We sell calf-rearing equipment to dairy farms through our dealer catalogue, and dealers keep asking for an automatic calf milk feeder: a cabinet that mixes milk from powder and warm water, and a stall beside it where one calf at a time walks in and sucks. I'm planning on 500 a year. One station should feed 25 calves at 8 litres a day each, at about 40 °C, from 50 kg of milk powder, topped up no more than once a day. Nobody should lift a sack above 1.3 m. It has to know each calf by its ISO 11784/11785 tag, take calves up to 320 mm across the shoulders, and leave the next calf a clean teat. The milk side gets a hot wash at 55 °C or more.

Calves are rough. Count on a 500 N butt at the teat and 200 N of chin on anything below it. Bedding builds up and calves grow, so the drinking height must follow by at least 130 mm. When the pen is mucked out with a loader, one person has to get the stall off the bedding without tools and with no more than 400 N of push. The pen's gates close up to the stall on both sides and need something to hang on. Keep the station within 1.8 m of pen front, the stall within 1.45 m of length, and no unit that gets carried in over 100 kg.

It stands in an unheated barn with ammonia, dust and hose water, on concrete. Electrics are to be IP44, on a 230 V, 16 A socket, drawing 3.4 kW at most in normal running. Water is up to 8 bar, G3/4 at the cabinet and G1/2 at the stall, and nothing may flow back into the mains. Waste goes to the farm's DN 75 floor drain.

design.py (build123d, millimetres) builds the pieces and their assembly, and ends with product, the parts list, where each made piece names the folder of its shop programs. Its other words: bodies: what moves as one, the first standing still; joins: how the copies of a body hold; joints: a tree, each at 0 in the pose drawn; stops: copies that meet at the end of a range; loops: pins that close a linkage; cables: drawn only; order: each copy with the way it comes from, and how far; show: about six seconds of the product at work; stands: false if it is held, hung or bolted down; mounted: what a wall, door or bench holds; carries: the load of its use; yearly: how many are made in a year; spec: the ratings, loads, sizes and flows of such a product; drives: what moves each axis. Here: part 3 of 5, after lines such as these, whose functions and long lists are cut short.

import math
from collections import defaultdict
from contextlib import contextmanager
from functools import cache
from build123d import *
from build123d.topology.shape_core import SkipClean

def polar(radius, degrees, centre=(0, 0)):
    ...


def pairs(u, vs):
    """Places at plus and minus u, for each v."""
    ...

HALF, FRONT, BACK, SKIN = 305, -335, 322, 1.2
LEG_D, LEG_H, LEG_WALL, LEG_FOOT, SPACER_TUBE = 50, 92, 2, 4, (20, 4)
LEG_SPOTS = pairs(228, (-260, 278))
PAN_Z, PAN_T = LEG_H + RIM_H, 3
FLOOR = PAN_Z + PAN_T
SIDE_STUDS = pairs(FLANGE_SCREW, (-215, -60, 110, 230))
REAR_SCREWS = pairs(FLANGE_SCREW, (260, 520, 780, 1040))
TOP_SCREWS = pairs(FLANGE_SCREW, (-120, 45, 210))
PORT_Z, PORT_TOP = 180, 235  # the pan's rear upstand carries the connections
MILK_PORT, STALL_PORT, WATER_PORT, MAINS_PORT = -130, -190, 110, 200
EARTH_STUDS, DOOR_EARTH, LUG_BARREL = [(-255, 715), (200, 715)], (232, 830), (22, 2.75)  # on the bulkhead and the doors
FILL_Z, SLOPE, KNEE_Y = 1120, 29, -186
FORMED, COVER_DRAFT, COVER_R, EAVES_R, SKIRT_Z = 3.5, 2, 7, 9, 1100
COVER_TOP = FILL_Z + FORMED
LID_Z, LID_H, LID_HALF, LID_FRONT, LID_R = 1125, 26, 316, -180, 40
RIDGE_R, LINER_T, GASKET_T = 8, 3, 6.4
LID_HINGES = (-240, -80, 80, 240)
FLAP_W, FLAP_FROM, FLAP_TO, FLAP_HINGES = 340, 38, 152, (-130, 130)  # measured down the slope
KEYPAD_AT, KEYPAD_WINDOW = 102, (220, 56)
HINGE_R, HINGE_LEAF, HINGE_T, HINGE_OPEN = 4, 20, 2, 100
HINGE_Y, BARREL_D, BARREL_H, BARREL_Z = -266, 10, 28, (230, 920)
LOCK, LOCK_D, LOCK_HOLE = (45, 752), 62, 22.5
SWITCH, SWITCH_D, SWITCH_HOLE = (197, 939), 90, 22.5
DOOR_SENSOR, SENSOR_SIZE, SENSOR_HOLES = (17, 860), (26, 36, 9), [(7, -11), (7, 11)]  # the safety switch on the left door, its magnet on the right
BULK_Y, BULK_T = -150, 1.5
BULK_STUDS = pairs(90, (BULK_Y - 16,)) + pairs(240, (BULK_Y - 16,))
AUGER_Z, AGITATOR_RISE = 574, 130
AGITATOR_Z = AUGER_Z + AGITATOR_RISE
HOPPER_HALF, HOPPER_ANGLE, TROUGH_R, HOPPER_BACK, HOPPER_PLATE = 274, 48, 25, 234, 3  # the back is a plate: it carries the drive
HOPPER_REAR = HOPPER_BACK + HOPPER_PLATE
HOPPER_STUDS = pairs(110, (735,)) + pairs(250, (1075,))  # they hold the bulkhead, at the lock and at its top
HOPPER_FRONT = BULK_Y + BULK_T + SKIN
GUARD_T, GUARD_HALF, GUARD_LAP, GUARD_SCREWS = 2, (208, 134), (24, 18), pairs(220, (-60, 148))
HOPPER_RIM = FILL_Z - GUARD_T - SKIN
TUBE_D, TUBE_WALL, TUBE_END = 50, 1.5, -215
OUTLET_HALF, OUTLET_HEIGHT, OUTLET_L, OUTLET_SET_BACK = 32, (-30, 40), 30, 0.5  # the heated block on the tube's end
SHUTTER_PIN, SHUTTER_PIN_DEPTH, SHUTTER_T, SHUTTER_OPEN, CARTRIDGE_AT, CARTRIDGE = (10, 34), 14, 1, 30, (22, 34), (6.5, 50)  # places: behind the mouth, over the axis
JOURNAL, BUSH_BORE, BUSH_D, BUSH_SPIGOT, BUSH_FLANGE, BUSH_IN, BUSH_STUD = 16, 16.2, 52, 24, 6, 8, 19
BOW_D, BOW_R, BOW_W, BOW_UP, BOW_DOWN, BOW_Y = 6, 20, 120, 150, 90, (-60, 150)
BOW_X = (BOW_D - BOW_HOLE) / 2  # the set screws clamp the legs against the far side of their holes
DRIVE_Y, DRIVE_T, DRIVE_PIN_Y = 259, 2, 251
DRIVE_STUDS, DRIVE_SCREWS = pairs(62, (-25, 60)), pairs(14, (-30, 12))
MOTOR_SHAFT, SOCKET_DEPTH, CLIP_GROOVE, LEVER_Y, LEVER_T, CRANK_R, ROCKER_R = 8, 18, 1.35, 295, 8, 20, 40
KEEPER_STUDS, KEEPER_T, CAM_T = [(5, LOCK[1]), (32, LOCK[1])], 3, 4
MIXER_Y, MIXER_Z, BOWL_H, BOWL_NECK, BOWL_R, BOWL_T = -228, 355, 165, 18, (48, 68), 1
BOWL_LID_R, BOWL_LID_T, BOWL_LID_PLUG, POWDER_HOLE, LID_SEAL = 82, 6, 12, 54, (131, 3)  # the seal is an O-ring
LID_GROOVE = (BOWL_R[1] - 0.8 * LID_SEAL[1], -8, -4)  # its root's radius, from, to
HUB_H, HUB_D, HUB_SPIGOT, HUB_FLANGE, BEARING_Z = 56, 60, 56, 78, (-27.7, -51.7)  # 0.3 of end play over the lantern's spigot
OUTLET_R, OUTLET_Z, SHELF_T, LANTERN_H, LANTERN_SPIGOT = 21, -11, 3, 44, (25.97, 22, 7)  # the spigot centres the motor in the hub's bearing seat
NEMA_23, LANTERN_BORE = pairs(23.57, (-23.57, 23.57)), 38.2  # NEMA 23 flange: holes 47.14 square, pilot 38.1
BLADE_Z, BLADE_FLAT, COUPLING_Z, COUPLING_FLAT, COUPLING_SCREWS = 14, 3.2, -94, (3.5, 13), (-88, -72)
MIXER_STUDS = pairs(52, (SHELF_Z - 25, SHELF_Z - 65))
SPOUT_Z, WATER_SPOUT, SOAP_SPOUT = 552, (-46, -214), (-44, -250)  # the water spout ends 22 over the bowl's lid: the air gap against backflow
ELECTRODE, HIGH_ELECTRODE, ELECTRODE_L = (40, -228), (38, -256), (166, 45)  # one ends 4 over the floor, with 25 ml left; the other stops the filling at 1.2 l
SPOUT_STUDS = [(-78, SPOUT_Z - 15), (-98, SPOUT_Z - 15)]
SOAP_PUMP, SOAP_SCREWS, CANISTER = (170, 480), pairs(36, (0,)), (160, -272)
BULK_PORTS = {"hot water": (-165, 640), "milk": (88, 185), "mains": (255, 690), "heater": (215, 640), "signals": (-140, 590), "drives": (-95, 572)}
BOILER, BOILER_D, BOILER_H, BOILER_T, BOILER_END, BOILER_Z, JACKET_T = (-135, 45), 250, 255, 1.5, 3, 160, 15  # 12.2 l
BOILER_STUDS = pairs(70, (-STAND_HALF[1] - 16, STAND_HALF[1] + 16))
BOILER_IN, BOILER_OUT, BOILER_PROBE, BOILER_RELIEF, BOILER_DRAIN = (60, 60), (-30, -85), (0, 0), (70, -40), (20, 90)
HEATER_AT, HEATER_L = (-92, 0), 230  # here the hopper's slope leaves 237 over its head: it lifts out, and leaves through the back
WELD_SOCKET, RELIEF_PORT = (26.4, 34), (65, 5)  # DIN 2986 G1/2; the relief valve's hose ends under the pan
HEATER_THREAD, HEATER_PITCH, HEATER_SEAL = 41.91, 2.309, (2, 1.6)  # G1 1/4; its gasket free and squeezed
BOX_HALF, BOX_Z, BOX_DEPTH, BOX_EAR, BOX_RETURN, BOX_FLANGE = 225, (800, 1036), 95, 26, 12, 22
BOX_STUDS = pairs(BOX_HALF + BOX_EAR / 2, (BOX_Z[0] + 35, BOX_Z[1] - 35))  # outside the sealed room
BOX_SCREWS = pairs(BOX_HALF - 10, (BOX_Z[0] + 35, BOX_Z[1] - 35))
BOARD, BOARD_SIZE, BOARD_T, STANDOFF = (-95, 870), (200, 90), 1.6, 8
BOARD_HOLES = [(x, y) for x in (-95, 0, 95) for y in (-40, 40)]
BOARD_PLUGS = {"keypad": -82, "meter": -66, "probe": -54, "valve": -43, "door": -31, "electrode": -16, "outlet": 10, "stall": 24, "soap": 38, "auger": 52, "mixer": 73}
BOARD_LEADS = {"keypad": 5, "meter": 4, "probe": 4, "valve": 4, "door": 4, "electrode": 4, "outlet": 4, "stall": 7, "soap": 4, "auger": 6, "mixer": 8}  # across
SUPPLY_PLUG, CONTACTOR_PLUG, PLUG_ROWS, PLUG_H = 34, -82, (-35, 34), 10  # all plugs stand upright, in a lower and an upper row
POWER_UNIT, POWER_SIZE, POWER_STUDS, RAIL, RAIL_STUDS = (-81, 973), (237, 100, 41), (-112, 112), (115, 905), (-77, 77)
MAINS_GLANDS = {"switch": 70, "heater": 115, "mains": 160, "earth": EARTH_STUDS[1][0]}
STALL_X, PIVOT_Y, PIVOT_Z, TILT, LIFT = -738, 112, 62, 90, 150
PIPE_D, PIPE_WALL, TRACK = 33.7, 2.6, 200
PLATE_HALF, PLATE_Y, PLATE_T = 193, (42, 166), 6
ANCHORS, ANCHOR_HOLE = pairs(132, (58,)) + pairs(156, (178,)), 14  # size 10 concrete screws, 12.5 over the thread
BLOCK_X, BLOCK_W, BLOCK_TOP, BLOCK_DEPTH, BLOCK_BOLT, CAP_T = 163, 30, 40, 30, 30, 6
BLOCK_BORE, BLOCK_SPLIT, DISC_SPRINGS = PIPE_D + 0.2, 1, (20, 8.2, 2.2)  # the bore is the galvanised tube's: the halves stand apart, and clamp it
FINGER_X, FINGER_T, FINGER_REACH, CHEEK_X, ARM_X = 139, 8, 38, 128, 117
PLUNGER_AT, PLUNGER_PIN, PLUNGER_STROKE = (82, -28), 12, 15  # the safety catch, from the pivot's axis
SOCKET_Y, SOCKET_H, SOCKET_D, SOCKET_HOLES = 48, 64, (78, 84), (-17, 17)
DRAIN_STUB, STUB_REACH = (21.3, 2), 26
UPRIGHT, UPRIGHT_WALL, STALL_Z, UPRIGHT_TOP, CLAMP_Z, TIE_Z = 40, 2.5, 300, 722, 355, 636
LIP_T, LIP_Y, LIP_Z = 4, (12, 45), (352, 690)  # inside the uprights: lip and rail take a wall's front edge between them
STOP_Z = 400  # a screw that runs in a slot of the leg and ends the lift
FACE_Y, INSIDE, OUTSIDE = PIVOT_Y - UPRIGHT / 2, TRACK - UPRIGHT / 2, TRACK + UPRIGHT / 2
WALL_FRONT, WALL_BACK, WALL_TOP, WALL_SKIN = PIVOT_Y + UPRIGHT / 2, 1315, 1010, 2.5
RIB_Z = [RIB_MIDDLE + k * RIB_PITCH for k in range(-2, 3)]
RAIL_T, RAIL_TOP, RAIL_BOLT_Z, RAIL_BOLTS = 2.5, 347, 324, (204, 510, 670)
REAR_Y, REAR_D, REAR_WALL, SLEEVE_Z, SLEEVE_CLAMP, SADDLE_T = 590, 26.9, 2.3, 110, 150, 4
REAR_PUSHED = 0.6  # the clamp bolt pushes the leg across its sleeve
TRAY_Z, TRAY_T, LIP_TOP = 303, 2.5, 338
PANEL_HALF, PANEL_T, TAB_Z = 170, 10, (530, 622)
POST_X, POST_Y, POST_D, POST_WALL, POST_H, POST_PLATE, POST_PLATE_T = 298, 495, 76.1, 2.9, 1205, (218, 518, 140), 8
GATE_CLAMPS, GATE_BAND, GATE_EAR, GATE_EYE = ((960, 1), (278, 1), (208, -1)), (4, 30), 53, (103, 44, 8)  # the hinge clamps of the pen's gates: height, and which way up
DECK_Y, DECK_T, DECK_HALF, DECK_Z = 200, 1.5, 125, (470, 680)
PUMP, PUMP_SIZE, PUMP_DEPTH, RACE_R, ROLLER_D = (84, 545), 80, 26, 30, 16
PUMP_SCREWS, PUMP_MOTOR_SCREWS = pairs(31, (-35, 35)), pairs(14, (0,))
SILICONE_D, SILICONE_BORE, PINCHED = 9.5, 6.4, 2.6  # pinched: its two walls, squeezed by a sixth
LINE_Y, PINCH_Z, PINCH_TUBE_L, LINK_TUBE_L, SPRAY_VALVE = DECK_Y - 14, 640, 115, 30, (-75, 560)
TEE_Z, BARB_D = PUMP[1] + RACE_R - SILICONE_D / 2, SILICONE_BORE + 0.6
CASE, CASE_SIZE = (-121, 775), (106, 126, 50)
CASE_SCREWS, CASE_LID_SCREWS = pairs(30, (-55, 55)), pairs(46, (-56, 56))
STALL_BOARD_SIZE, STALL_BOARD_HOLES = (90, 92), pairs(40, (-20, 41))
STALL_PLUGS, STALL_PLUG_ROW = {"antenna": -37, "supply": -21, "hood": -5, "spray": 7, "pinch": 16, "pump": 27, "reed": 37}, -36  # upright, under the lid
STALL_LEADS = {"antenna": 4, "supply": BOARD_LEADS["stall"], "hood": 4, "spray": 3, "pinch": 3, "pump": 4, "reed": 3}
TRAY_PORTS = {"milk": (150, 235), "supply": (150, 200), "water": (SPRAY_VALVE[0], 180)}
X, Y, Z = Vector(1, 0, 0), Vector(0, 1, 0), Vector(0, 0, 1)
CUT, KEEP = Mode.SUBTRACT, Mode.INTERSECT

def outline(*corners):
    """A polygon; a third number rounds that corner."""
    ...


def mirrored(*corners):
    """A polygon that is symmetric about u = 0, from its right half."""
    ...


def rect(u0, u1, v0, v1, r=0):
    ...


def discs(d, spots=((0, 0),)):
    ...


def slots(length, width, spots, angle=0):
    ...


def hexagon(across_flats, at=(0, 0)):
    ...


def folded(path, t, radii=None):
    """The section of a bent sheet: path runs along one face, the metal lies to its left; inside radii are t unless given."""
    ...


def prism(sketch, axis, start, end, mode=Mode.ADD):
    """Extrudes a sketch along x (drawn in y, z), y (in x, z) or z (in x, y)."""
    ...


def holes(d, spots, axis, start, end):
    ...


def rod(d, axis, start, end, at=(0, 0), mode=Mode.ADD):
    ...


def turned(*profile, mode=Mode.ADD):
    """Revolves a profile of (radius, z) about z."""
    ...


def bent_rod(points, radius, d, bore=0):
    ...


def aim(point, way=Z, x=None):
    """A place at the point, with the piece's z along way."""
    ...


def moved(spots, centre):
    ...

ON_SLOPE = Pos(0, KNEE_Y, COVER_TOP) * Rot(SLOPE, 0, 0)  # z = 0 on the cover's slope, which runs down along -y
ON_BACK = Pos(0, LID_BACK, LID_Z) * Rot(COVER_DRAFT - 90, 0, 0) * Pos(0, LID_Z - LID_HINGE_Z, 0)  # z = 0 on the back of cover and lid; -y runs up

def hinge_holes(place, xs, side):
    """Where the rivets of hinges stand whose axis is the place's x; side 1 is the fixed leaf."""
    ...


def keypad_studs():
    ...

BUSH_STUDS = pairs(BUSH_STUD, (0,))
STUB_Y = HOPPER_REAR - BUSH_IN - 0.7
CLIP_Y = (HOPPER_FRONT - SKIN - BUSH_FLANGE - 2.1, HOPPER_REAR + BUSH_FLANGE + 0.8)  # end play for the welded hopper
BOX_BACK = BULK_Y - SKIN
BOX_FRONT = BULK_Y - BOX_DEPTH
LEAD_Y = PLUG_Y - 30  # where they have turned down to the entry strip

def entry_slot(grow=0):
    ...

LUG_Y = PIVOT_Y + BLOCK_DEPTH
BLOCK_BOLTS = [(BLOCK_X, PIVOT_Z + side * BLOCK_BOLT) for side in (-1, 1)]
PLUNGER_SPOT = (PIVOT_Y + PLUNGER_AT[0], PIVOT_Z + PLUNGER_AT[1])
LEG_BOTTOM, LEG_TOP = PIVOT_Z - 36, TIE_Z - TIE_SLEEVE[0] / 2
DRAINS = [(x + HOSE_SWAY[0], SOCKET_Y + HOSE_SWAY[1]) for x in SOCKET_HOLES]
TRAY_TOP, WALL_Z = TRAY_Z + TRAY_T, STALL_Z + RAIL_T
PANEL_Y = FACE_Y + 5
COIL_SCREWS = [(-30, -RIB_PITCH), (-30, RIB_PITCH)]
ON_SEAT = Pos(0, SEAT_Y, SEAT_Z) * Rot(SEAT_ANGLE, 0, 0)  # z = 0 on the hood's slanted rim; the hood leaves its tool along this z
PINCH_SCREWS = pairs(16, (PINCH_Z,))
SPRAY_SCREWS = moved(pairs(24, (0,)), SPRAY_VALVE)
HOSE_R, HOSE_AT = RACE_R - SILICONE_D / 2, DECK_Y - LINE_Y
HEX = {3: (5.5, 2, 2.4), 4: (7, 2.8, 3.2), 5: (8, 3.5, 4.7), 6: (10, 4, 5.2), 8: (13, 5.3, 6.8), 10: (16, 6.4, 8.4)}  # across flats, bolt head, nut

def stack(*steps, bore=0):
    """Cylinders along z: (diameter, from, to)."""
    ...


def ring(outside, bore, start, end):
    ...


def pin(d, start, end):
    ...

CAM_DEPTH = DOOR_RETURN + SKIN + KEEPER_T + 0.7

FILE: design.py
@cache
def door_sensor():
    """Half of the safety switch: z = 0 on the door, its sensing edge toward -x."""
    wide, high, t = SENSOR_SIZE
    with BuildPart() as p:
        prism(rect(-wide / 2, wide / 2, -high / 2, high / 2, 2), "z", 0, t)
        holes(4.5, SENSOR_HOLES, "z", 0, t)
    return p.part


@cache
def plunger_body():
    """z = 0 where the pin leaves it."""
    with BuildPart() as p:
        rod(20, "z", 0, 22)
        prism(hexagon(22), "z", 22, 32)
        holes(PLUNGER_PIN + 0.1, [(0, 0)], "z", 0, 32)
    return p.part


@cache
def plunger_pin():
    r = PLUNGER_PIN / 2
    with BuildPart() as p:
        turned((0, -PLUNGER_STROKE), (r - 1, -PLUNGER_STROKE), (r, 1 - PLUNGER_STROKE), (r, 32), (10, 32), (10, 48, 3), (16.5, 52, 2), (16.5, 60, 4), (0, 60))
    return p.part


@cache
def gate_clamp():
    """Two half bands round a post, z = 0 at their middle; the eye for the gate's pin points along x."""
    (t, high), (reach, wide, thick), r = GATE_BAND, GATE_EYE, POST_D / 2
    with BuildPart() as p:
        rod(POST_D + 2 * t, "z", -high / 2, high / 2)
        prism(slots(2 * GATE_EAR + high, high, [(0, 0)]), "x", -t - 2, t + 2)
        prism(outline((0, -wide / 2), (reach + wide / 2, -wide / 2, wide / 2 - 1), (reach + wide / 2, wide / 2, wide / 2 - 1), (0, wide / 2)), "z", -high / 2, thick - high / 2)
        holes(POST_D, [(0, 0)], "z", -high, high)
        holes(13, [(reach, 0)], "z", -high, high)
        prism(rect(-2, 2, -2 * r, 2 * r), "z", -high, high, CUT)
        prism(discs(10, pairs(GATE_EAR, (0,))), "x", -t - 2, t + 16)  # its two bolts and their nuts
        for y, _ in pairs(GATE_EAR, (0,)):
            prism(hexagon(16, (y, 0)), "x", -t - 2, -t - 8.4)
            prism(hexagon(16, (y, 0)), "x", t + 2, t + 10.4)
    return p.part


@cache
def soap_pump():
    with BuildPart() as p:
        prism(slots(88, 30, [(0, 0)]), "z", 0, 3)
        prism(outline((-28, -30, 3), (28, -30, 3), (28, 28, 26), (-28, 28, 26)), "z", 0, 26)
        rod(37, "z", -62, 0)
        for x in (-15, 15):
            rod(5, "y", -42, -30, (x, 14))
        holes(42, [(0, 0)], "z", 5, 26)
        holes(6.1, [(0, 0)], "z", -12, 5)
        holes(4.5, SOAP_SCREWS, "z", 0, 3)
    return p.part


@cache
def soap_pump_rotor():
    with BuildPart() as p:
        add(stack((6, -11, 22), (40, 21, 24)))
        prism(discs(12, [polar(13, a) for a in (90, 210, 330)]), "z", 7, 21)
    return p.part


@cache
def canister():
    with BuildPart() as p:
        prism(rect(-55, 55, -45, 45, 16), "z", 0, 200)
        fillet(p.faces().sort_by(Axis.Z)[-1].edges(), 14)
        prism(rect(-53, 53, -43, 43, 14), "z", 2, 186, CUT)
        add(ring(42, 8, 199, 224))
        holes(8, [(0, 0)], "z", 180, 200)
    return p.part


@cache
def heater():
    with BuildPart() as p:
        prism(hexagon(55), "z", 0, 12)
        add(stack((HEATER_THREAD, -17, 0), (76, 12, 70)))
        for k in range(3):
            low = 4.25 + 12 * k - HEATER_L
            add(Rot(0, 0, 60 * k) * bent_rod([(-14, 0, -16), (-14, 0, low), (14, 0, low), (14, 0, -16)], 13, 8.5))
    return p.part


@cache
def relief_valve():
    """Its outlet points along x."""
    with BuildPart() as p:
        prism(hexagon(27), "z", 0, 10)
        add(stack((20.96, -12, 0), (26, 10, 40), (30, 40, 58)))
        rod(9, "x", 0, 34, (0, 24))
        holes(12, [(0, 0)], "z", -12, 8)
    return p.part


@cache
def probe():
    with BuildPart() as p:
        prism(hexagon(14), "z", 0, 8)
        add(stack((10, -9, 0), (5, -120, -9), (8, 8, 22)))
    return p.part


@cache
def pressure_reducer():
    """Along z from the pan's upstand inward; the G3/4 hose thread points out. y is up."""
    with BuildPart() as p:
        add(stack((26.44, -24, 0), (36, 0, 72)))
        rod(30, "y", 0, 78, (0, 36))
        rod(14, "x", 0, 30, (0, 36))
        rod(42, "x", 28, 50, (0, 36))
        holes(12, [(0, 0)], "z", -24, 72)
        holes(20.96, [(0, 0)], "z", 58, 72)
    return p.part


@cache
def water_valve():
    with BuildPart() as p:
        add(stack((20.96, -12, 0), (30, 0, 58)))
        prism(rect(-16, 16, 10, 56, 4), "z", 12, 46)
        prism(rect(-14, 14, 56, 80, 3), "z", 15, 43)
        holes(10, [(0, 0)], "z", -12, 58)
        holes(20.96, [(0, 0)], "z", 44, 58)
    return p.part


@cache
def water_meter():
    with BuildPart() as p:
        add(stack((20.96, -12, 0), (28, 0, 48), (9, 48, 68)))
        rod(36, "y", -14, 24, (0, 24))
        holes(6, [(0, 0)], "z", -12, 68)
    return p.part


@cache
def mains_plug():
    with BuildPart() as p:
        turned((0, 0), (13, 0), (24, 30), (24, 85), (21.7, 85), (21.7, 120), (19.5, 120), (19.5, 88), (0, 88))
        prism(discs(5, [polar(8.75, a) for a in (30, 150, 270)]), "z", 88, 118)
    return p.part


@cache
def entry_strip():
    with BuildPart() as p:
        prism(entry_slot(2), "z", -3, 0)
        prism(entry_slot(), "z", 0, SKIN)
        prism(entry_slot(2), "z", SKIN, SKIN + 2)
        for name, x in BOARD_PLUGS.items():
            holes(BOARD_LEADS[name], [(x, 0)], "z", -3, 5)
    return p.part


@cache
def power_unit():
    """Cooled through its base, by the box and the bulkhead."""
    length, width, high = POWER_SIZE
    with BuildPart() as p:
        prism(rect(-length / 2, length / 2, -width / 2, width / 2, 2), "z", 0, 2)
        prism(rect(14 - length / 2, length / 2 - 14, -width / 2, width / 2, 2), "z", 2, high)
        holes(4.5, [(x, 0) for x in POWER_STUDS], "z", 0, 2)
    return p.part


@cache
def din_rail():
    """EN 60715, 35 x 7.5."""
    with BuildPart() as p:
        prism(folded([(-17.5, 6.5), (-13.5, 6.5), (-13.5, 0), (13.5, 0), (13.5, 6.5), (17.5, 6.5)], 1, [0.3] * 4), "x", -86, 86)
        holes(4.5, [(x, 0) for x in RAIL_STUDS], "z", 0, 1)
    return p.part


@cache
def rail_device(width, high):
    """z = 0 under the rail that it snaps on."""
    with BuildPart() as p:
        prism(mirrored((17.6, 7.5), (17.6, 6.5), (17, 6.5), (17, 5.5), (18.6, 3), (42, 3), (42, 48), (22.5, 48), (22.5, high)), "x", -width / 2, width / 2)
    return p.part


@cache
def teat():
    """Along z from the back of its flange; a 4 mm opening."""
    with BuildPart() as p:
        turned((9, 0), (21, 0), (21, 5.6), (14.4, 5.6), (14.4, 22, 20), (12.5, 45, 60), (13.5, 92, 30), (11, 106, 8), (2, 108), (2, 103), (9, 98, 5))
    return p.part


@cache
def nozzle():
    with BuildPart() as p:
        prism(hexagon(14), "z", 0, 5)
        add(stack((10, -12, 0), (8.5, -24, -12), (9, 5, 14)))
        holes(2.5, [(0, 0)], "z", -24, 11)
        holes(4, [(0, 0)], "z", -24, -12)
        prism(rect(0, 5, -5, 5), "z", 9, 11, CUT)  # the fan leaves along x
    return p.part


@cache
def bowl_drain():
    """The strainer on z = 0, the thread and a hose barb down along -z."""
    with BuildPart() as p:
        turned((0, 1.2), (11, 1.2), (15, 0.3), (15, 0), (10, 0), (10, -13), (6.3, -13), (6.3, -31), (5, -31), (5, -11), (8, -8), (8, 0), (0, 0))
        prism(slots(11, 2.5, [(0, y) for y in (-4, 0, 4)]), "z", 0, 2, CUT)
    return p.part


@cache
def water_inlet():
    """G1/2 toward -z for the barn's water hose, a push-in socket up."""
    with BuildPart() as p:
        prism(hexagon(27), "z", 0, 6)
        add(stack((20.96, -24, 0), (18, 6, 26)))
        holes(7, [(0, 0)], "z", -24, 26)
        holes(10, [(0, 0)], "z", 10, 26)
    return p.part


@cache
def antenna_coil():
    with BuildPart() as p:
        prism(rect(-55, 55, -135, 135, 30), "z", 0, 3)
        prism(rect(-52, 52, -108, 108, 28), "z", 3, 12)
        holes(4.5, [(0, z) for _, z in COIL_SCREWS], "z", 0, 3)
    return p.part


@cache
def dish_plug():
    with BuildPart() as p:
        turned((0, -6), (9, -6), (10.5, -3.6), (10.5, -3), (10, -3), (10, 0), (24, 0), (23, 2), (14, 0.8), (0, 0.8))
    return p.part


@cache
def pump_motor():
    """z = 0 on its face."""
    with BuildPart() as p:
        add(stack((18, 0, 1.4), (36, -30, 0), (34, -74, -30)))
        holes(6.1, [(0, 0)], "z", -14, 2)
        holes(3, PUMP_MOTOR_SCREWS, "z", -7, 0)
    return p.part


@cache
def pump_motor_shaft():
    with BuildPart() as p:
        rod(5.98, "z", -13, DECK_T + HOSE_AT + 9)
        prism(rect(2.5, 4, -4, 4), "z", 6, 40, CUT)
    return p.part


@cache
def pump_tube():
    h = PUMP_SIZE / 2
    with BuildPart() as p:
        add(bent_rod([(8 - PUMP[0], HOSE_R, 0), (HOSE_R + 0.01, HOSE_R, 0), (HOSE_R + 0.01, -HOSE_R, 0), (-h - 6, -HOSE_R, 0)], HOSE_R - 0.01, SILICONE_D, SILICONE_BORE))
        for side in (-1, 1):
            add(aim((-h, side * HOSE_R, 0), -X) * ring(SILICONE_D + 4, SILICONE_D - 1, 0, 4))
    return p.part

@cache
def pinch_valve():
    """z = 0 on the deck's back; its head stands through the deck, and the tube crosses it along y."""
    at = DECK_T + HOSE_AT
    with BuildPart() as p:
        add(stack((22, 0, at + 11), (40, -6, 0), (36, -52, -6)))
        prism(rect(-7, 7, at - SILICONE_D / 2, at + SILICONE_D / 2), "y", -12, 12, CUT)
        holes(8.1, [(0, 0)], "z", -30, at)
        holes(3, [(x, 0) for x, _ in PINCH_SCREWS], "z", -6, 0)
    return p.part


@cache
def pinch_plunger():
    return pin(8, -30, DECK_T + HOSE_AT - SILICONE_D / 2)


@cache
def tee():
    with BuildPart() as p:
        add(stack((10, -8, 8), (BARB_D, -20, 20)))
        rod(10, "x", 0, 8)
        rod(BARB_D, "x", 0, 20)
        holes(4.5, [(0, 0)], "z", -20, 20)
        holes(4.5, [(0, 0)], "x", 0, 20)
    return p.part


@cache
def check_valve():
    return stack((BARB_D, 0, 12), (18, -26, 0), (8, -42, -26), bore=4.5)


@cache
def spray_valve():
    """z = 0 on the deck; in from below, two outlets up."""
    with BuildPart() as p:
        prism(rect(-31, 31, -8, 8, 3), "z", 0, 2)
        prism(rect(-16, 16, -20, 20, 3), "z", 0, 26)
        prism(rect(-14, 14, -15, 15, 3), "z", 26, 58)
        rod(18, "y", -40, -20, (0, 14))
        holes(10, [(0, 14)], "y", -40, -24)
        prism(discs(9, pairs(9, (14,))), "y", 20, 34)
        holes(4, pairs(9, (14,)), "y", 22, 34)
        holes(4.5, [(x - SPRAY_VALVE[0], 0) for x, _ in SPRAY_SCREWS], "z", 0, 2)
    return p.part


CASE_FLOOR, CASE_BOSS = 3, 8
CASE_PLUG = CASE_FLOOR + CASE_BOSS + BOARD_T + PLUG_H


@cache
def board_case():
    w, h, depth = CASE_SIZE[0] / 2, CASE_SIZE[1] / 2, CASE_SIZE[2] - 4
    with BuildPart() as p:
        prism(rect(-w, w, -h, h, 6), "z", 0, depth)
        prism(rect(2.5 - w, w - 2.5, 2.5 - h, h - 2.5, 4), "z", CASE_FLOOR, depth, CUT)
        prism(discs(10, CASE_LID_SCREWS), "z", 0, depth)
        prism(discs(7, STALL_BOARD_HOLES), "z", 0, CASE_FLOOR + CASE_BOSS)
        holes(2.3, STALL_BOARD_HOLES, "z", 1.5, depth)
        holes(4, CASE_LID_SCREWS, "z", depth - 12, depth)
        holes(4.5, CASE_SCREWS, "z", 0, CASE_FLOOR)
        for name, x in STALL_PLUGS.items():
            holes(STALL_LEADS[name], [(x, CASE_PLUG)], "y", -h, 14 - h)
    return p.part


@cache
def board_case_lid():
    w, h = CASE_SIZE[0] / 2, CASE_SIZE[1] / 2
    with BuildPart() as p:
        prism(rect(-w, w, -h, h, 6), "z", 0, 4)
        holes(4.5, CASE_LID_SCREWS, "z", 0, 4)
    return p.part


@cache
def push_button():
    with BuildPart() as p:
        turned((0, -48), (8, -48), (8, 0), (13, 0), (13, 13, 5), (0, 13))
    return p.part


@cache
def signal_lamp():
    with BuildPart() as p:
        prism(rect(-24, 24, -24, 24, 3), "z", 0, 30)
        rod(12, "z", -14, 0)
    return p.part


# ================================================================ Where each copy stands, in the order of assembly
places, bodies, joins, order = defaultdict(list), defaultdict(list, ground=[]), [], []
bench = {"origin": Location(), "body": "ground", "steps": order}
HOME = Location()


def copy_of(piece, place, body=None):
    places[piece].append(bench["origin"] * place)
    name = f"{piece}-{len(places[piece])}"
    bodies[body or bench["body"]].append(name)
    return name


def step(names, way=None, travel=60, **how):
    bench["steps"].append({"put": names, **({"from": list(way), "travel": travel} if way else {}), **how})
    return names


def put(piece, spots=HOME, way=None, travel=60, body=None, to=(), by=None, **how):
    """One step: a copy at each place, coming from way, and joined to the copies named."""
    names = step([copy_of(piece, place, body) for place in (spots if isinstance(spots, list) else [spots])], way, travel, **how)
    joins.extend([name, other, by] for name in names for other in ([to] if isinstance(to, str) else to))
    return names if isinstance(spots, list) else names[0]


def fasten(piece, points, way, travel=40, **how):
    """Screws, nuts and the like, each with its z along the way that it comes from."""
    return put(piece, [aim(point, way) for point in points], way, travel, **how)


def press_in(piece, points, way, sheet):
    """Self-clinching studs and standoffs go in from the sheet's far face."""
    return put(piece, [aim(point, way) for point in points], -way, 25, to=sheet, by="press")


def rivets(piece, spots, height):
    return put(piece, [spot * Pos(0, 0, height) for spot in spots], z_of(spots[0]), 20)


def z_of(place):
    return Plane(place).z_dir


@contextmanager
def building(group=None, way=None, travel=100, body=None, origin=None, **how):
    """What is put inside belongs to that body; a group is built aside and then comes from way."""
    before = dict(bench)
    bench.update(body=body or bench["body"], origin=origin or bench["origin"], steps=[] if group else bench["steps"])
    yield
    steps = bench["steps"]
    bench.update(before)
    if group:
        bench["steps"].append({"group": group, "steps": steps})
        step(["@" + group], way, travel, **how)


def on_x(spots, x):
    return [(x, y, z) for y, z in spots]


def on_y(spots, y):
    return [(x, y, z) for x, z in spots]


def on_z(spots, z):
    return [(x, y, z) for x, y in spots]


def half_of(spots, side):
    return [spot for spot in spots if spot[0] * side > 0]


def hinges(place, xs, body, way):
    for x in xs:
        at = place * Pos(x, 0, 0)
        step([copy_of(f"{body.title()} hinge base", at), copy_of(f"{body.title()} hinge leaf", at, body)], way, 40)


def earth(point, way, toward):
    """The lug of one earth wire, and its nut."""
    put("Earth lug", aim(point, way, toward), way, 20)
    fasten("Nut M5", [Vector(point) + way], way, 20)


SIDES = {-1: "left", 1: "right"}
BARREL_X = HALF + BARREL_D / 2
CAM_Y = FRONT + CAM_DEPTH
LINK_Y = LEVER_Y + LEVER_T + 1.6 + 4.5
CRANK_PIN, ROCKER_PIN = Vector(CRANK_R, LINK_Y, AUGER_Z), Vector(ROCKER_R, LINK_Y, AGITATOR_Z)
MIXER = Pos(0, MIXER_Y, MIXER_Z) * Rot(0, 0, 180)
MOTOR_Z = -HUB_H - SHELF_T - LANTERN_H
PORT_Y = BACK - SKIN - PAN_T
BOILER_TOP = BOILER_Z + BOILER_H + BOILER_END
HEATER_Z, RELIEF_Z = BOILER_TOP + 18 + HEATER_SEAL[1], BOILER_TOP + WELD_SOCKET[1]
BOWL_TOP = MIXER_Z + BOWL_H + BOWL_LID_T
MOUTH = Pos(0, TUBE_END, AUGER_Z)
CHECK_Z = TEE_Z - 8 - LINK_TUBE_L
CORD_END = (MAINS_PORT, BACK + 200, 24)


def fit_shell():
    with building("floor"):
        pan = put("Floor pan")
        press_in("Stud M5x12", on_z(SIDE_STUDS + BULK_STUDS, PAN_Z), Z, pan)
        press_in("Stud M5x16", on_z(moved(BOILER_STUDS, BOILER), PAN_Z), Z, pan)
    put("Base rim", Pos(0, 0, LEG_H), -Z)
    put("Leg spacer", [Pos(x, y, LEG_H) for x, y in LEG_SPOTS], -Z)
    for k, (x, y) in enumerate(LEG_SPOTS):
        with building(f"leg {k + 1}", -Z, 60):
            leg = put("Leg", Pos(x, y, LEG_FOOT))
            put("Leg plug", Pos(x, y, LEG_H), Z, to=leg, by="weld")
            put("Leg foot", Pos(x, y, 0), -Z, to=leg, by="press")
    fasten("Bolt M10x55", on_z(LEG_SPOTS, FLOOR), Z, 70)
    with building("bulkhead", Z, 60):
        sheet = put("Bulkhead")
        press_in("Stud M5x12", on_y(MIXER_STUDS + SPOUT_STUDS + KEEPER_STUDS + BOX_STUDS + EARTH_STUDS, BULK_Y + BULK_T), -Y, sheet)
        fasten("Clinch nut M4", on_y(moved(SOAP_SCREWS, SOAP_PUMP), BULK_Y + BULK_T), Y, 10, to=sheet, by="press")
        for spot in on_y(EARTH_STUDS, BULK_Y):
            earth(spot, -Y, Z)
        put("Grommet 28", [aim(spot, Y) for spot in on_y(BULK_PORTS.values(), BULK_Y + BULK_T)], Y, 20, to=sheet, by="snap")
    fasten("Self-locking nut M5", on_z(BULK_STUDS, FLOOR + BULK_T), Z)
    for side, name in SIDES.items():
        with building(f"{name} side", path=[[0, 0, 12], [side * 60, 0, 0]]):
            wall = put(f"{name.title()} wall")
            put(f"{name.title()} hinge pin", [Pos(side * BARREL_X, HINGE_Y, z) for z in BARREL_Z], side * X, 20, to=wall, by="weld")  # TIG
            fasten("Clinch nut M5", on_z(half_of(TOP_SCREWS, side), HOPPER_RIM - SKIN), -Z, 10, to=wall, by="press")
            fasten("Clinch nut M5", on_y(half_of(REAR_SCREWS, side), BACK - 2 * SKIN), -Y, 10, to=wall, by="press")
        fasten("Self-locking nut M5", on_z(half_of(SIDE_STUDS, side), FLOOR + SKIN), Z)


def fit_water():
    with building("boiler", Z, 1000, origin=Pos(*BOILER, 0)):
        stand = put("Boiler stand", Pos(0, 0, BOILER_Z))
        fasten("Weld socket G1/2", on_z([BOILER_DRAIN], BOILER_Z - BOILER_END), -Z, to=stand, by="weld")
        shell = put("Boiler shell", Pos(0, 0, BOILER_Z), Z, to=stand, by="weld")
        with building("boiler head", Z, BOILER_H):
            top = put("Boiler top", Pos(0, 0, BOILER_TOP - BOILER_END))
            put("Heater boss", Pos(*HEATER_AT, BOILER_TOP), Z, to=top, by="weld")
            fasten("Hose nipple", on_z([BOILER_IN, BOILER_OUT], BOILER_TOP), Z, to=top, by="weld")
            put("Dip tube", Pos(*BOILER_IN, BOILER_Z + 25), -Z, to=top, by="weld")
            put("Weld nut M10 A2", Pos(*BOILER_PROBE, BOILER_TOP), Z, to=top, by="weld")
            fasten("Weld socket G1/2", on_z([BOILER_RELIEF], BOILER_TOP), Z, to=top, by="weld")
        joins.append([top, shell, "weld"])
        put("Boiler jacket", Pos(0, 0, BOILER_Z), Z, BOILER_H + 60, to=shell, by="glue")
        put("Heater gasket", Pos(*HEATER_AT, BOILER_TOP + 18), Z)
        put("Heater", Pos(*HEATER_AT, HEATER_Z), Z, HEATER_L)
        fasten("Relief valve", on_z([BOILER_RELIEF], RELIEF_Z), Z)
        fasten("Hose clip 12", on_z([BOILER_IN, BOILER_OUT], BOILER_TOP + 6), Z)
        put("Boiler probe", Pos(*BOILER_PROBE, BOILER_TOP + 8.4), Z, 150)
    fasten("Self-locking nut M5", on_z(moved(BOILER_STUDS, BOILER), FLOOR + BOILER_END), Z)
    fasten("Drain plug", on_z(moved([BOILER_DRAIN], BOILER), BOILER_Z - BOILER_END - WELD_SOCKET[1]), -Z)  # reached from under the cabinet
    inward = aim((WATER_PORT, PORT_Y, PORT_Z), -Y)
    with building("water group", -Y, 40):
        put("Pressure reducer", inward)
        put("Water valve", inward * Pos(0, 0, 72), -Y)
        put("Water meter", inward * Pos(0, 0, 130), -Y)
        put("Hose clip 12", inward * Pos(0, 0, 182), -Y)
    fasten("Lock nut G3/4", [(WATER_PORT, PORT_Y + PAN_T, PORT_Z)], Y)
    fasten("Gland M16", [(x, PORT_Y + PAN_T, PORT_Z) for x in (STALL_PORT, MAINS_PORT)], Y)
    fasten("Lock nut M16", [(x, PORT_Y, PORT_Z) for x in (STALL_PORT, MAINS_PORT)], -Y, 20)
    put("Mains plug", aim(CORD_END, Y), Y)
    fasten("Grommet 20x3", [(MILK_PORT, PORT_Y + PAN_T, PORT_Z)], Y, to="Floor pan-1", by="snap")


def fit_hopper():
    front, back = HOPPER_FRONT - SKIN, HOPPER_REAR
    with building("hopper", path=[[0, 70, 0], [0, 0, 720]]):
        trough = put("Hopper trough")
        plates = put("Hopper front", HOME, -Y, to=trough, by="weld"), put("Hopper back", HOME, Y, to=trough, by="weld")
        put("Auger tube", aim((0, front, AUGER_Z), -Y), -Y, to=plates[0], by="weld")
        press_in("Stud M5x16", on_y(moved(BUSH_STUDS, (0, AGITATOR_Z)), HOPPER_FRONT), -Y, plates[0])
        press_in("Stud M5x12", on_y(HOPPER_STUDS, HOPPER_FRONT), -Y, plates[0])
        press_in("Stud M5x16", on_y(moved(BUSH_STUDS, (0, AUGER_Z)) + moved(BUSH_STUDS, (0, AGITATOR_Z)), HOPPER_BACK), Y, plates[1])
        press_in("Stud M5x12", on_y(moved(DRIVE_STUDS, (0, AUGER_Z)), HOPPER_BACK), Y, plates[1])
        for y, z, way in ((front, AGITATOR_Z, -Y), (back, AGITATOR_Z, Y), (back, AUGER_Z, Y)):
            put("Bush", aim((0, y, z), way), way, 30)
            fasten("Self-locking nut M5", on_y(moved(BUSH_STUDS, (0, z)), y + way.Y * BUSH_FLANGE), way)
        with building("auger", -Y, 500, body="auger"):
            stub = put("Auger stub", aim((0, STUB_Y, AUGER_Z), Y))
            put("Auger spiral", aim((0, STUB_Y - 4.5, AUGER_Z), -Y), -Y, 50, to=stub, by="weld")
        with building(body="agitator"):
            shaft = put("Agitator shaft", aim((0, 0, AGITATOR_Z), Y), Y, 500)
            put("E-clip 12", [aim((0, y + 0.03, AGITATOR_Z), Y) for y in CLIP_Y], -Z, 30)
            put("Agitator bow", [Pos(BOW_X, y, AGITATOR_Z) for y in BOW_Y], Z, 150)
            fasten("Set screw M5x5", [(BOW_X + BOW_D / 2 + 5, y + side * BOW_W / 2, AGITATOR_Z) for y in BOW_Y for side in (-1, 1)], X, 20)  # with thread locker
        motor = aim((0, DRIVE_Y + DRIVE_T, AUGER_Z), Y)
        with building("auger drive", Y, 50):
            put("Drive bracket", Pos(0, 0, AUGER_Z))
            step([copy_of("Auger motor", motor), copy_of("Auger motor shaft", motor, "auger")], Y, 40)
            fasten("Cap screw M4x10", on_y(moved(DRIVE_SCREWS, (0, AUGER_Z)), DRIVE_Y), -Y)  # with thread locker
        fasten("Self-locking nut M5", on_y(moved(DRIVE_STUDS, (0, AUGER_Z)), back + DRIVE_T), Y)
        put("Spring pin 3x16", Pos(0, DRIVE_PIN_Y, AUGER_Z - 8), body="auger", to=stub, by="press", path=[[0, 0, 85], [0, 90, 0]])
        crank = put("Crank", aim((0, LEVER_Y + LEVER_T, AUGER_Z), -Y), Y, 30, body="auger")
        put("Spring pin 3x24", Pos(0, LEVER_Y + LEVER_T / 2, AUGER_Z - 12), Z, body="auger", to=crank, by="press")
        rocker = put("Rocker", aim((0, LEVER_Y + LEVER_T, AGITATOR_Z), -Y), Y, 30, body="agitator")
        put("Spring pin 4x30", Pos(0, LEVER_Y + LEVER_T / 2, AGITATOR_Z - 15), Z, body="agitator", to=rocker, by="press")
        up = (ROCKER_PIN - CRANK_PIN).normalized()
        ends = ((CRANK_PIN, up, "auger"), (ROCKER_PIN, -up, "agitator"))
        for point, _, body in ends:
            put("Washer M6", aim(point - Y * 6.1, Y), Y, 20, body=body)
        with building("link", Y, 30, body="link"):
            put("Link rod", aim(ROCKER_PIN - up * 18, up))
            for point, inward, body in ends:
                put("Nut M6", aim(point + inward * 30, inward, Y.cross(inward)), -inward, 30)
                step([copy_of("Rod end", aim(point, Y, inward)), copy_of("Rod end ball", aim(point, Y, inward), body)], -inward, 30)
        for point, _, body in ends:
            fasten("Bolt M6x20", [point + Y * 4.5], Y, body=body)  # with thread locker
    fasten("Self-locking nut M5", on_y(HOPPER_STUDS, BULK_Y), -Y)
    with building("guard frame", Z):
        frame = put("Guard frame", Pos(0, 0, FILL_Z - GUARD_T))
        fasten("Clinch nut M5", on_z(GUARD_SCREWS, FILL_Z - GUARD_T), -Z, 10, to=frame, by="press")


def fit_mixer():
    with building("mixer", -Y, 200, origin=MIXER):
        bowl = put("Mixer bowl")
        hub = put("Mixer hub", HOME, -Z, to=bowl, by="weld")
        put("Hose nipple", aim((-HUB_D / 2, 0, OUTLET_Z), -X), X, to=hub, by="weld")
        for angle in (0, 120, 240):
            put("Bowl baffle", Rot(0, 0, angle), Z, BOWL_H, to=bowl, by="weld")  # TIG, dressed smooth
        with building("spindle", -Z, 90, body="mixer"):
            shaft = put("Mixer shaft")
            for z, way in zip(BEARING_Z, (Z, -Z)):
                inner, outer = step([copy_of("Bearing inner ring", Pos(0, 0, z)), copy_of("Bearing outer ring", Pos(0, 0, z), "ground")], way)
                joins.extend([[inner, shaft, "press"], [outer, hub, "press"]])
        put("Face seal seat", Pos(0, 0, -6), Z, 200, to=hub, by="press")
        with building(body="mixer"):
            put("Face seal ring", Pos(0, 0, BOWL_T), Z, 200, to=shaft, by="press")
            put("Mixer blade", Pos(0, 0, BLADE_Z), Z, 200)
            put("Dome nut M6", Pos(0, 0, BLADE_Z + 2), Z, 200)  # with food-grade thread locker
        put("Mixer shelf", Pos(0, 0, -HUB_H) * Rot(0, 0, 180), -Z)
        put("Coupling", Pos(0, 0, COUPLING_Z), -Z, body="mixer")
        put("Motor lantern", Pos(0, 0, MOTOR_Z), -Z)
        step([copy_of("Mixer motor", Pos(0, 0, MOTOR_Z)), copy_of("Mixer motor rotor", Pos(0, 0, MOTOR_Z), "mixer")], -Z)
        fasten("Cap screw M4x60", on_z(NEMA_23, MOTOR_Z - 5), -Z, 170)  # with thread locker, as the coupling's screws
        put("Set screw M4x6", [aim((9.5, 0, z), X) for z in COUPLING_SCREWS], -X, 45, body="mixer")
        with building("bowl lid", Z, 180, origin=Pos(0, MIXER_Y, 0)):
            lid = put("Bowl lid", Pos(0, 0, BOWL_TOP - BOWL_LID_T))
            put("O-ring 131x3", Pos(0, 0, BOWL_TOP - BOWL_LID_T + sum(LID_GROOVE[1:]) / 2), -Z, 20, to=(lid, bowl), by="press")
            for piece, (x, y) in (("Level electrode", ELECTRODE), ("Overflow electrode", HIGH_ELECTRODE)):
                put(piece, Pos(x, y - MIXER_Y, BOWL_TOP), Z, 180)
    fasten("Wave washer M5", on_y(MIXER_STUDS, BULK_Y - SHELF_T), -Y)
    fasten("Wing nut M5", on_y(MIXER_STUDS, BULK_Y - SHELF_T - 0.6), -Y)  # unplugged, the mixer comes off by hand to be scrubbed


def fit_front():
    with building("spouts", path=[[0, 0, 0.1], [0, -12, 0]]):
        bracket = put("Spout bracket")
        fasten("Hose nipple", on_z([WATER_SPOUT], SPOUT_Z), Z, to=bracket, by="weld")
        fasten("Grommet 10x2", on_z([SOAP_SPOUT], SPOUT_Z), Z, to=bracket, by="snap")
        put("Hose clip 12", aim((*WATER_SPOUT, SPOUT_Z + 6), Z, Y), Z)
    fasten("Self-locking nut M5", on_y(SPOUT_STUDS, BULK_Y - 2), -Y)
    with building("powder outlet", -Y, origin=MOUTH):
        block = put("Outlet block")
        put("Outlet heater", aim((-OUTLET_HALF, *CARTRIDGE_AT), X), -X, to=block, by="glue")
        put("Outlet shutter", HOME, -Y, body="shutter")
        for side in SIDES:
            put("Spring pin 3x16", aim((side * (OUTLET_HALF - SHUTTER_PIN_DEPTH + 1), *SHUTTER_PIN), side * X), side * X, 20, to=block, by="press")
    fasten("Set screw M5x8", [(TUBE_D / 2 + 8, TUBE_END + OUTLET_SET_BACK + OUTLET_L / 2, AUGER_Z)], X, 20)
    pump = aim((SOAP_PUMP[0], BULK_Y, SOAP_PUMP[1]), -Y)
    step([copy_of("Detergent pump", pump), copy_of("Detergent pump rotor", pump, "detergent rotor")], -Y, 90)
    fasten("Button screw M4x10", on_y(moved(SOAP_SCREWS, SOAP_PUMP), BULK_Y - 3), -Y)
    put("Detergent canister", Pos(*CANISTER, FLOOR), -Y, 150, to="Floor pan-1", by="rests")
    put("Lock keeper", HOME, -Y)
    fasten("Self-locking nut M5", on_y(KEEPER_STUDS, BULK_Y - KEEPER_T), -Y)


def fit_controls():
    unit_studs = [(centre[0] + x, centre[1]) for centre, xs in ((POWER_UNIT, POWER_STUDS), (RAIL, RAIL_STUDS)) for x in xs]
    with building("control box", -Y, 200):
        box = put("Control box")
        for side, name in SIDES.items():
            with building(f"{name} box side", side * X):
                plate = put("Control box side", aim((0, 0, sum(BOX_Z) / 2), side * Z, side * X), to=box, by="weld")  # TIG, tight
                fasten("Clinch nut M5", on_y(half_of(BOX_SCREWS, side), BOX_FRONT + SKIN), Y, 10, to=plate, by="press")
        press_in("Standoff M3x8", on_y(moved(BOARD_HOLES, BOARD), BULK_Y), -Y, box)
        press_in("Stud M4x10", on_y(unit_studs, BULK_Y), -Y, box)
        put("Cable entry strip", Pos(BOARD[0], LEAD_Y, BOX_Z[0]), -Z, 20, to=box, by="snap")
        glands = [(x, BULK_Y - 40) for x in MAINS_GLANDS.values()]
        fasten("Gland M16", on_z(glands, BOX_Z[0]), -Z)
        put("Lock nut M16", [Pos(*spot, BOX_Z[0] + SKIN) for spot in glands], path=[[0, 0, 15], [-20, 0, 0], [0, -90, 0]])
        put("Main board", aim((BOARD[0], BULK_Y - STANDOFF, BOARD[1]), -Y), -Y, 120)
        fasten("Button screw M3x6", on_y(moved(BOARD_HOLES, BOARD), BULK_Y - STANDOFF - BOARD_T), -Y)
        put("Power unit", aim((POWER_UNIT[0], BOX_BACK, POWER_UNIT[1]), -Y), -Y, 120)
        rail = put("DIN rail", aim((RAIL[0], BOX_BACK, RAIL[1]), -Y), -Y, 120)
        fasten("Self-locking nut M4", on_y(unit_studs[:2], BOX_BACK - 2) + on_y(unit_studs[2:], BOX_BACK - 1), -Y)
        for piece, x in zip(("Circuit breaker", "Heater contactor", "Mains terminals"), MAINS_GLANDS.values()):
            put(piece, aim((x, BOX_BACK, RAIL[1]), -Y), -Y, 120, to=rail, by="snap")
    fasten("Self-locking nut M5", on_y(BOX_STUDS, BOX_BACK), -Y)
    with building("control box lid", -Y):
        lid = put("Control box lid")
        put("Control box gasket", HOME, Y, to=lid, by="glue")
    fasten("Button screw M5x10", on_y(BOX_SCREWS, BOX_FRONT - 2 - SKIN), -Y)


def fit_covers():
    put("Rear wall", HOME, Y)
    fasten("Button screw M5x10", on_y(REAR_SCREWS, BACK), Y)
    lock, switch = aim((LOCK[0], FRONT, LOCK[1]), -Y), aim((SWITCH[0], FRONT, SWITCH[1]), -Y)
    for side, name in SIDES.items():
        with building(f"{name} door", body=f"{name} door", path=[[0, 0, 30], [0, -150, 0]]):
            door = put(f"{name.title()} door")
            put(f"{name.title()} hinge socket", [Pos(side * BARREL_X, HINGE_Y, z) for z in BARREL_Z], side * X, 20, to=door, by="weld")  # TIG
            stud = Vector(side * DOOR_EARTH[0], FRONT + SKIN, DOOR_EARTH[1])
            fasten("Earth stud", [stud], Y, 20, to=door, by="weld")
            earth(stud + Y, Y, side * Z)
            sensor = aim((side * DOOR_SENSOR[0], FRONT + SKIN + 1, DOOR_SENSOR[1]), Y, side * X)  # on its studs' flanges
            studs = [sensor * Pos(*spot) for spot in SENSOR_HOLES]
            put("Weld stud M4x16", [stud * Pos(0, 0, -1) for stud in studs], Y, 20, to=door, by="weld")
            put("Door magnet" if side > 0 else "Door switch", sensor, Y, 30)
            put("Self-locking nut M4", [stud * Pos(0, 0, SENSOR_SIZE[2]) for stud in studs], Y, 20)
            if side > 0:
                step([copy_of("Lock housing", lock), copy_of("Lock knob", lock, "lock")], -Y, 30)
                fasten("Lock nut M22", [(LOCK[0], FRONT + SKIN, LOCK[1])], Y)
                step([copy_of("Switch bezel", switch), copy_of("Switch knob", switch, "main switch")], -Y, 30)
                put("Switch block", switch, Y, 30)
    put("Lock cam", aim((LOCK[0], CAM_Y, LOCK[1]), Y), Y, 20, body="lock")
    fasten("Button screw M5x16", [(LOCK[0], CAM_Y + CAM_T, LOCK[1])], Y, 20, body="lock")  # with thread locker
    flap = ON_SLOPE * Pos(0, -FLAP_FROM, 0)
    with building("top cover", Z, 150):
        put("Top cover")
        put("Keypad", ON_SLOPE * Pos(0, -KEYPAD_AT, 0), z_of(flap))
        fasten("Self-locking nut M4", [(spot * Pos(0, 0, -FORMED)).position for spot in keypad_studs()], -z_of(flap), 15)
        with building("flap", z_of(flap), 30):
            put("Keypad flap", flap, body="flap", to=("Flap hinge leaf-1", "Flap hinge leaf-2"), by="weld")  # spot welds
            hinges(flap, FLAP_HINGES, "flap", -z_of(flap))
        rivets("Rivet 4x5.5", hinge_holes(flap, FLAP_HINGES, 1), HINGE_T)
    fasten("Button screw M5x12", on_z(TOP_SCREWS, COVER_TOP), Z)
    put("Hopper guard", Pos(0, 0, FILL_Z), Z)
    fasten("Button screw M5x10", on_z(GUARD_SCREWS, FILL_Z + GUARD_T), Z)
    with building("lid", Z, body="lid"):
        under = LID_Z + LID_H - FORMED - LINER_T
        lid = put("Hopper lid", Pos(0, 0, LID_Z))
        liner = put("Lid liner", Pos(0, 0, under), -Z, to=lid, by="glue")
        put("Lid gasket", Pos(0, 0, under - GASKET_T), -Z, to=liner, by="glue")
    hinges(ON_BACK, LID_HINGES, "lid", Y)
    rivets("Rivet 4x5.5", hinge_holes(ON_BACK, LID_HINGES, 1), HINGE_T)
    with building(body="lid"):
        rivets("Rivet 4x5.5", hinge_holes(ON_BACK, LID_HINGES, -1), HINGE_T)


def fit_stall_base():
    with building("pivot base", -Y, 300):
        plate = put("Floor plate")
        cheeks = put("Pivot cheek", [Pos(x, 0, 0) for x in (CHEEK_X, -CHEEK_X - FINGER_T)], Z, to=plate, by="weld")
        for place, cheek in zip((Pos(0, LUG_Y, 0), Pos(0, LUG_Y + PLATE_T, 0) * Rot(0, 0, 180)), cheeks):
            put("Pivot lug", place, Z, to=(plate, cheek), by="weld")
    fasten("Anchor", on_z(ANCHORS, PLATE_T), Z)
    blocks = [(side * BLOCK_X, PIVOT_Y, PIVOT_Z) for side in SIDES]
    bolts = [(side * x, z) for x, z in BLOCK_BOLTS for side in SIDES]
    put("Pivot block", [aim(point, Y, -X) for point in blocks], Z, 120)
    with building("leg frame", body="legs", path=[[0, -22, 0], [0, 0, 20], [0, -150, 0]]):
        pipe = put("Pivot tube", Pos(0, PIVOT_Y, PIVOT_Z))
        put("Stop finger", [Pos(x, PIVOT_Y, PIVOT_Z) for x in (FINGER_X, -FINGER_X - FINGER_T)], Y - Z, to=pipe, by="weld")
        outward = Vector(0, *PLUNGER_AT).normalized()
        put("Catch arm", aim((ARM_X, PIVOT_Y, PIVOT_Z), X.cross(outward), X), outward, to=pipe, by="weld")
        for side in SIDES:
            put("Front leg", aim((side * TRACK, PIVOT_Y, LEG_BOTTOM), Z, side * X), side * X, to=pipe, by="weld")
    fasten("Pivot block", blocks, -Y)
    fasten("Block cover", [(x, PIVOT_Y - BLOCK_DEPTH, z) for x, _, z in blocks], -Y)
    cover = PIVOT_Y - BLOCK_DEPTH - CAP_T
    fasten("Disc springs", on_y(bolts, cover), -Y)  # 2.6 kN a bolt: the blocks brake the tube with 110 N m, half the tipped stall's moment
    fasten("Bolt M8x85", on_y(bolts, cover - DISC_SPRINGS[2]), -Y, 100)
    fasten("Self-locking nut M8", on_y(bolts, LUG_Y + PLATE_T), Y)
    catch = aim((CHEEK_X - 1, *PLUNGER_SPOT), X)
    with building("safety catch", X):
        step([copy_of("Plunger body", catch), copy_of("Plunger pin", catch, "safety catch")])
        put("Lock nut M20", catch * Pos(0, 0, FINGER_T + 1), -X, 40)
    put("Drain socket", Pos(0, SOCKET_Y, 0), Z, 80)

def fit_stall_frame():
    with building("stall frame", Z, 360):
        tray = put("Tray")
        for side, name in SIDES.items():
            upright = put(f"{name.title()} upright", Pos(side * TRACK, PIVOT_Y, 0), side * X, to=tray, by="weld")
            put("Weld nut M10", aim((side * TRACK, FACE_Y, CLAMP_Z), -Y), -Y, to=upright, by="weld")
            put("Weld nut M6", aim((side * INSIDE, PIVOT_Y, STOP_Z), -side * X, Z), -side * X, to=upright, by="weld")
            put("Tie sleeve", aim((side * INSIDE, PIVOT_Y, TIE_Z), side * X), side * X, to=upright, by="weld")  # dressed flush
            put("Panel tab", aim((side * INSIDE, PANEL_Y + PANEL_T + 1 + TRAY_T / 2, TAB_Z[0]), Z, -side * X), Y, to=upright, by="weld")
            put("Wall lip", Pos(side * (INSIDE - LIP_T / 2) - LIP_T / 2, PIVOT_Y, 0), -side * X, to=upright, by="weld")
        fasten("Drain stub", on_z(DRAINS, TRAY_Z - STUB_REACH), Z, to=tray, by="weld")
        put("Top bar", HOME, Z, to=("Left upright-1", "Right upright-1"), by="weld")
    fasten("Bolt M10x16", [(side * TRACK, PIVOT_Y - PIPE_D / 2 - 16, CLAMP_Z) for side in SIDES], -Y)
    for side, name in SIDES.items():
        fasten("Bolt M6x12", [(side * (INSIDE - HEX[6][2]), PIVOT_Y, STOP_Z)], -side * X)
        low = side * TRACK - UPRIGHT / 2
        skins = {True: Pos(low, 0, 0), False: Pos(low + UPRIGHT - WALL_SKIN, 0, 0)}
        with building(f"{name} stall wall", side * X):  # hot-plate welded
            inner = put("Inner skin", skins[side > 0])
            filling = [put(piece, Pos(low + WALL_SKIN, 0, 0), side * X, to=inner, by="weld") for piece in ("Wall sill", "Wall cap")]
            for piece, rows in (("Long rib", RIB_Z[:3]), ("Short rib", RIB_Z[3:])):
                filling += put(piece, [Pos(low + WALL_SKIN, 0, z) for z in rows], side * X, to=inner, by="weld")
            outer = put("Outer skin", skins[side < 0], side * X, to=filling, by="weld")
            put("Slant trim", Pos(side * TRACK, 0, 0) * ON_SEAT * Pos(0, 4, 4), z_of(ON_SEAT), to=(inner, outer), by="weld")
        put(f"{name.title()} rail", HOME, side * X)
    with building("rear frame", -Z, 150):
        tie = put("Cross tie", aim((SADDLE_T - INSIDE, REAR_Y, RAIL_BOLT_Z), X))
        for side in SIDES:
            saddle = put("Leg saddle", aim((side * TRACK, REAR_Y, 0), Z, side * X), side * X, to=tie, by="weld")
            sleeve = put("Leg sleeve", Pos(side * TRACK, REAR_Y, SLEEVE_Z), -Z, to=saddle, by="weld")
            put("Weld nut M8", aim((side * TRACK, REAR_Y - PIPE_D / 2, SLEEVE_CLAMP), -Y), -Y, to=sleeve, by="weld")
        for side, name in SIDES.items():
            put("Rear leg", Pos(side * TRACK, REAR_Y + REAR_PUSHED, 0), -Z, 340, body=f"{name} rear leg")
            fasten("Bolt M8x12", [(side * TRACK, REAR_Y + REAR_PUSHED - REAR_D / 2 - 12, SLEEVE_CLAMP)], -Y)
    for side in SIDES:
        out = side * (OUTSIDE + RAIL_T)
        fasten("Bolt M8x60", [(out, y, RAIL_BOLT_Z) for y in RAIL_BOLTS], side * X, 70)
        fasten("Button screw M8x55", [(out, PIVOT_Y, TIE_Z)], side * X, 70)
        fasten("Self-locking nut M8", [(side * (INSIDE - t), y, RAIL_BOLT_Z) for y, t in zip(RAIL_BOLTS, (TRAY_T, SADDLE_T, SADDLE_T))] + [(side * INSIDE, PIVOT_Y, TIE_Z)], -side * X)
    fasten("Hose clip", on_z(DRAINS, TRAY_Z - 16), -Z, 30)  # round the drain hoses, on their stubs
    fasten("Grommet 20x2.5", on_z([TRAY_PORTS["milk"]], TRAY_TOP), Z, to=tray, by="snap")
    fasten("Gland M16", on_z([TRAY_PORTS["supply"]], TRAY_TOP), Z)
    fasten("Lock nut M16", on_z([TRAY_PORTS["supply"]], TRAY_Z), -Z)
    fasten("Water inlet", on_z([TRAY_PORTS["water"]], TRAY_TOP), Z)
    fasten("Lock nut G1/2", on_z([TRAY_PORTS["water"]], TRAY_Z), -Z)
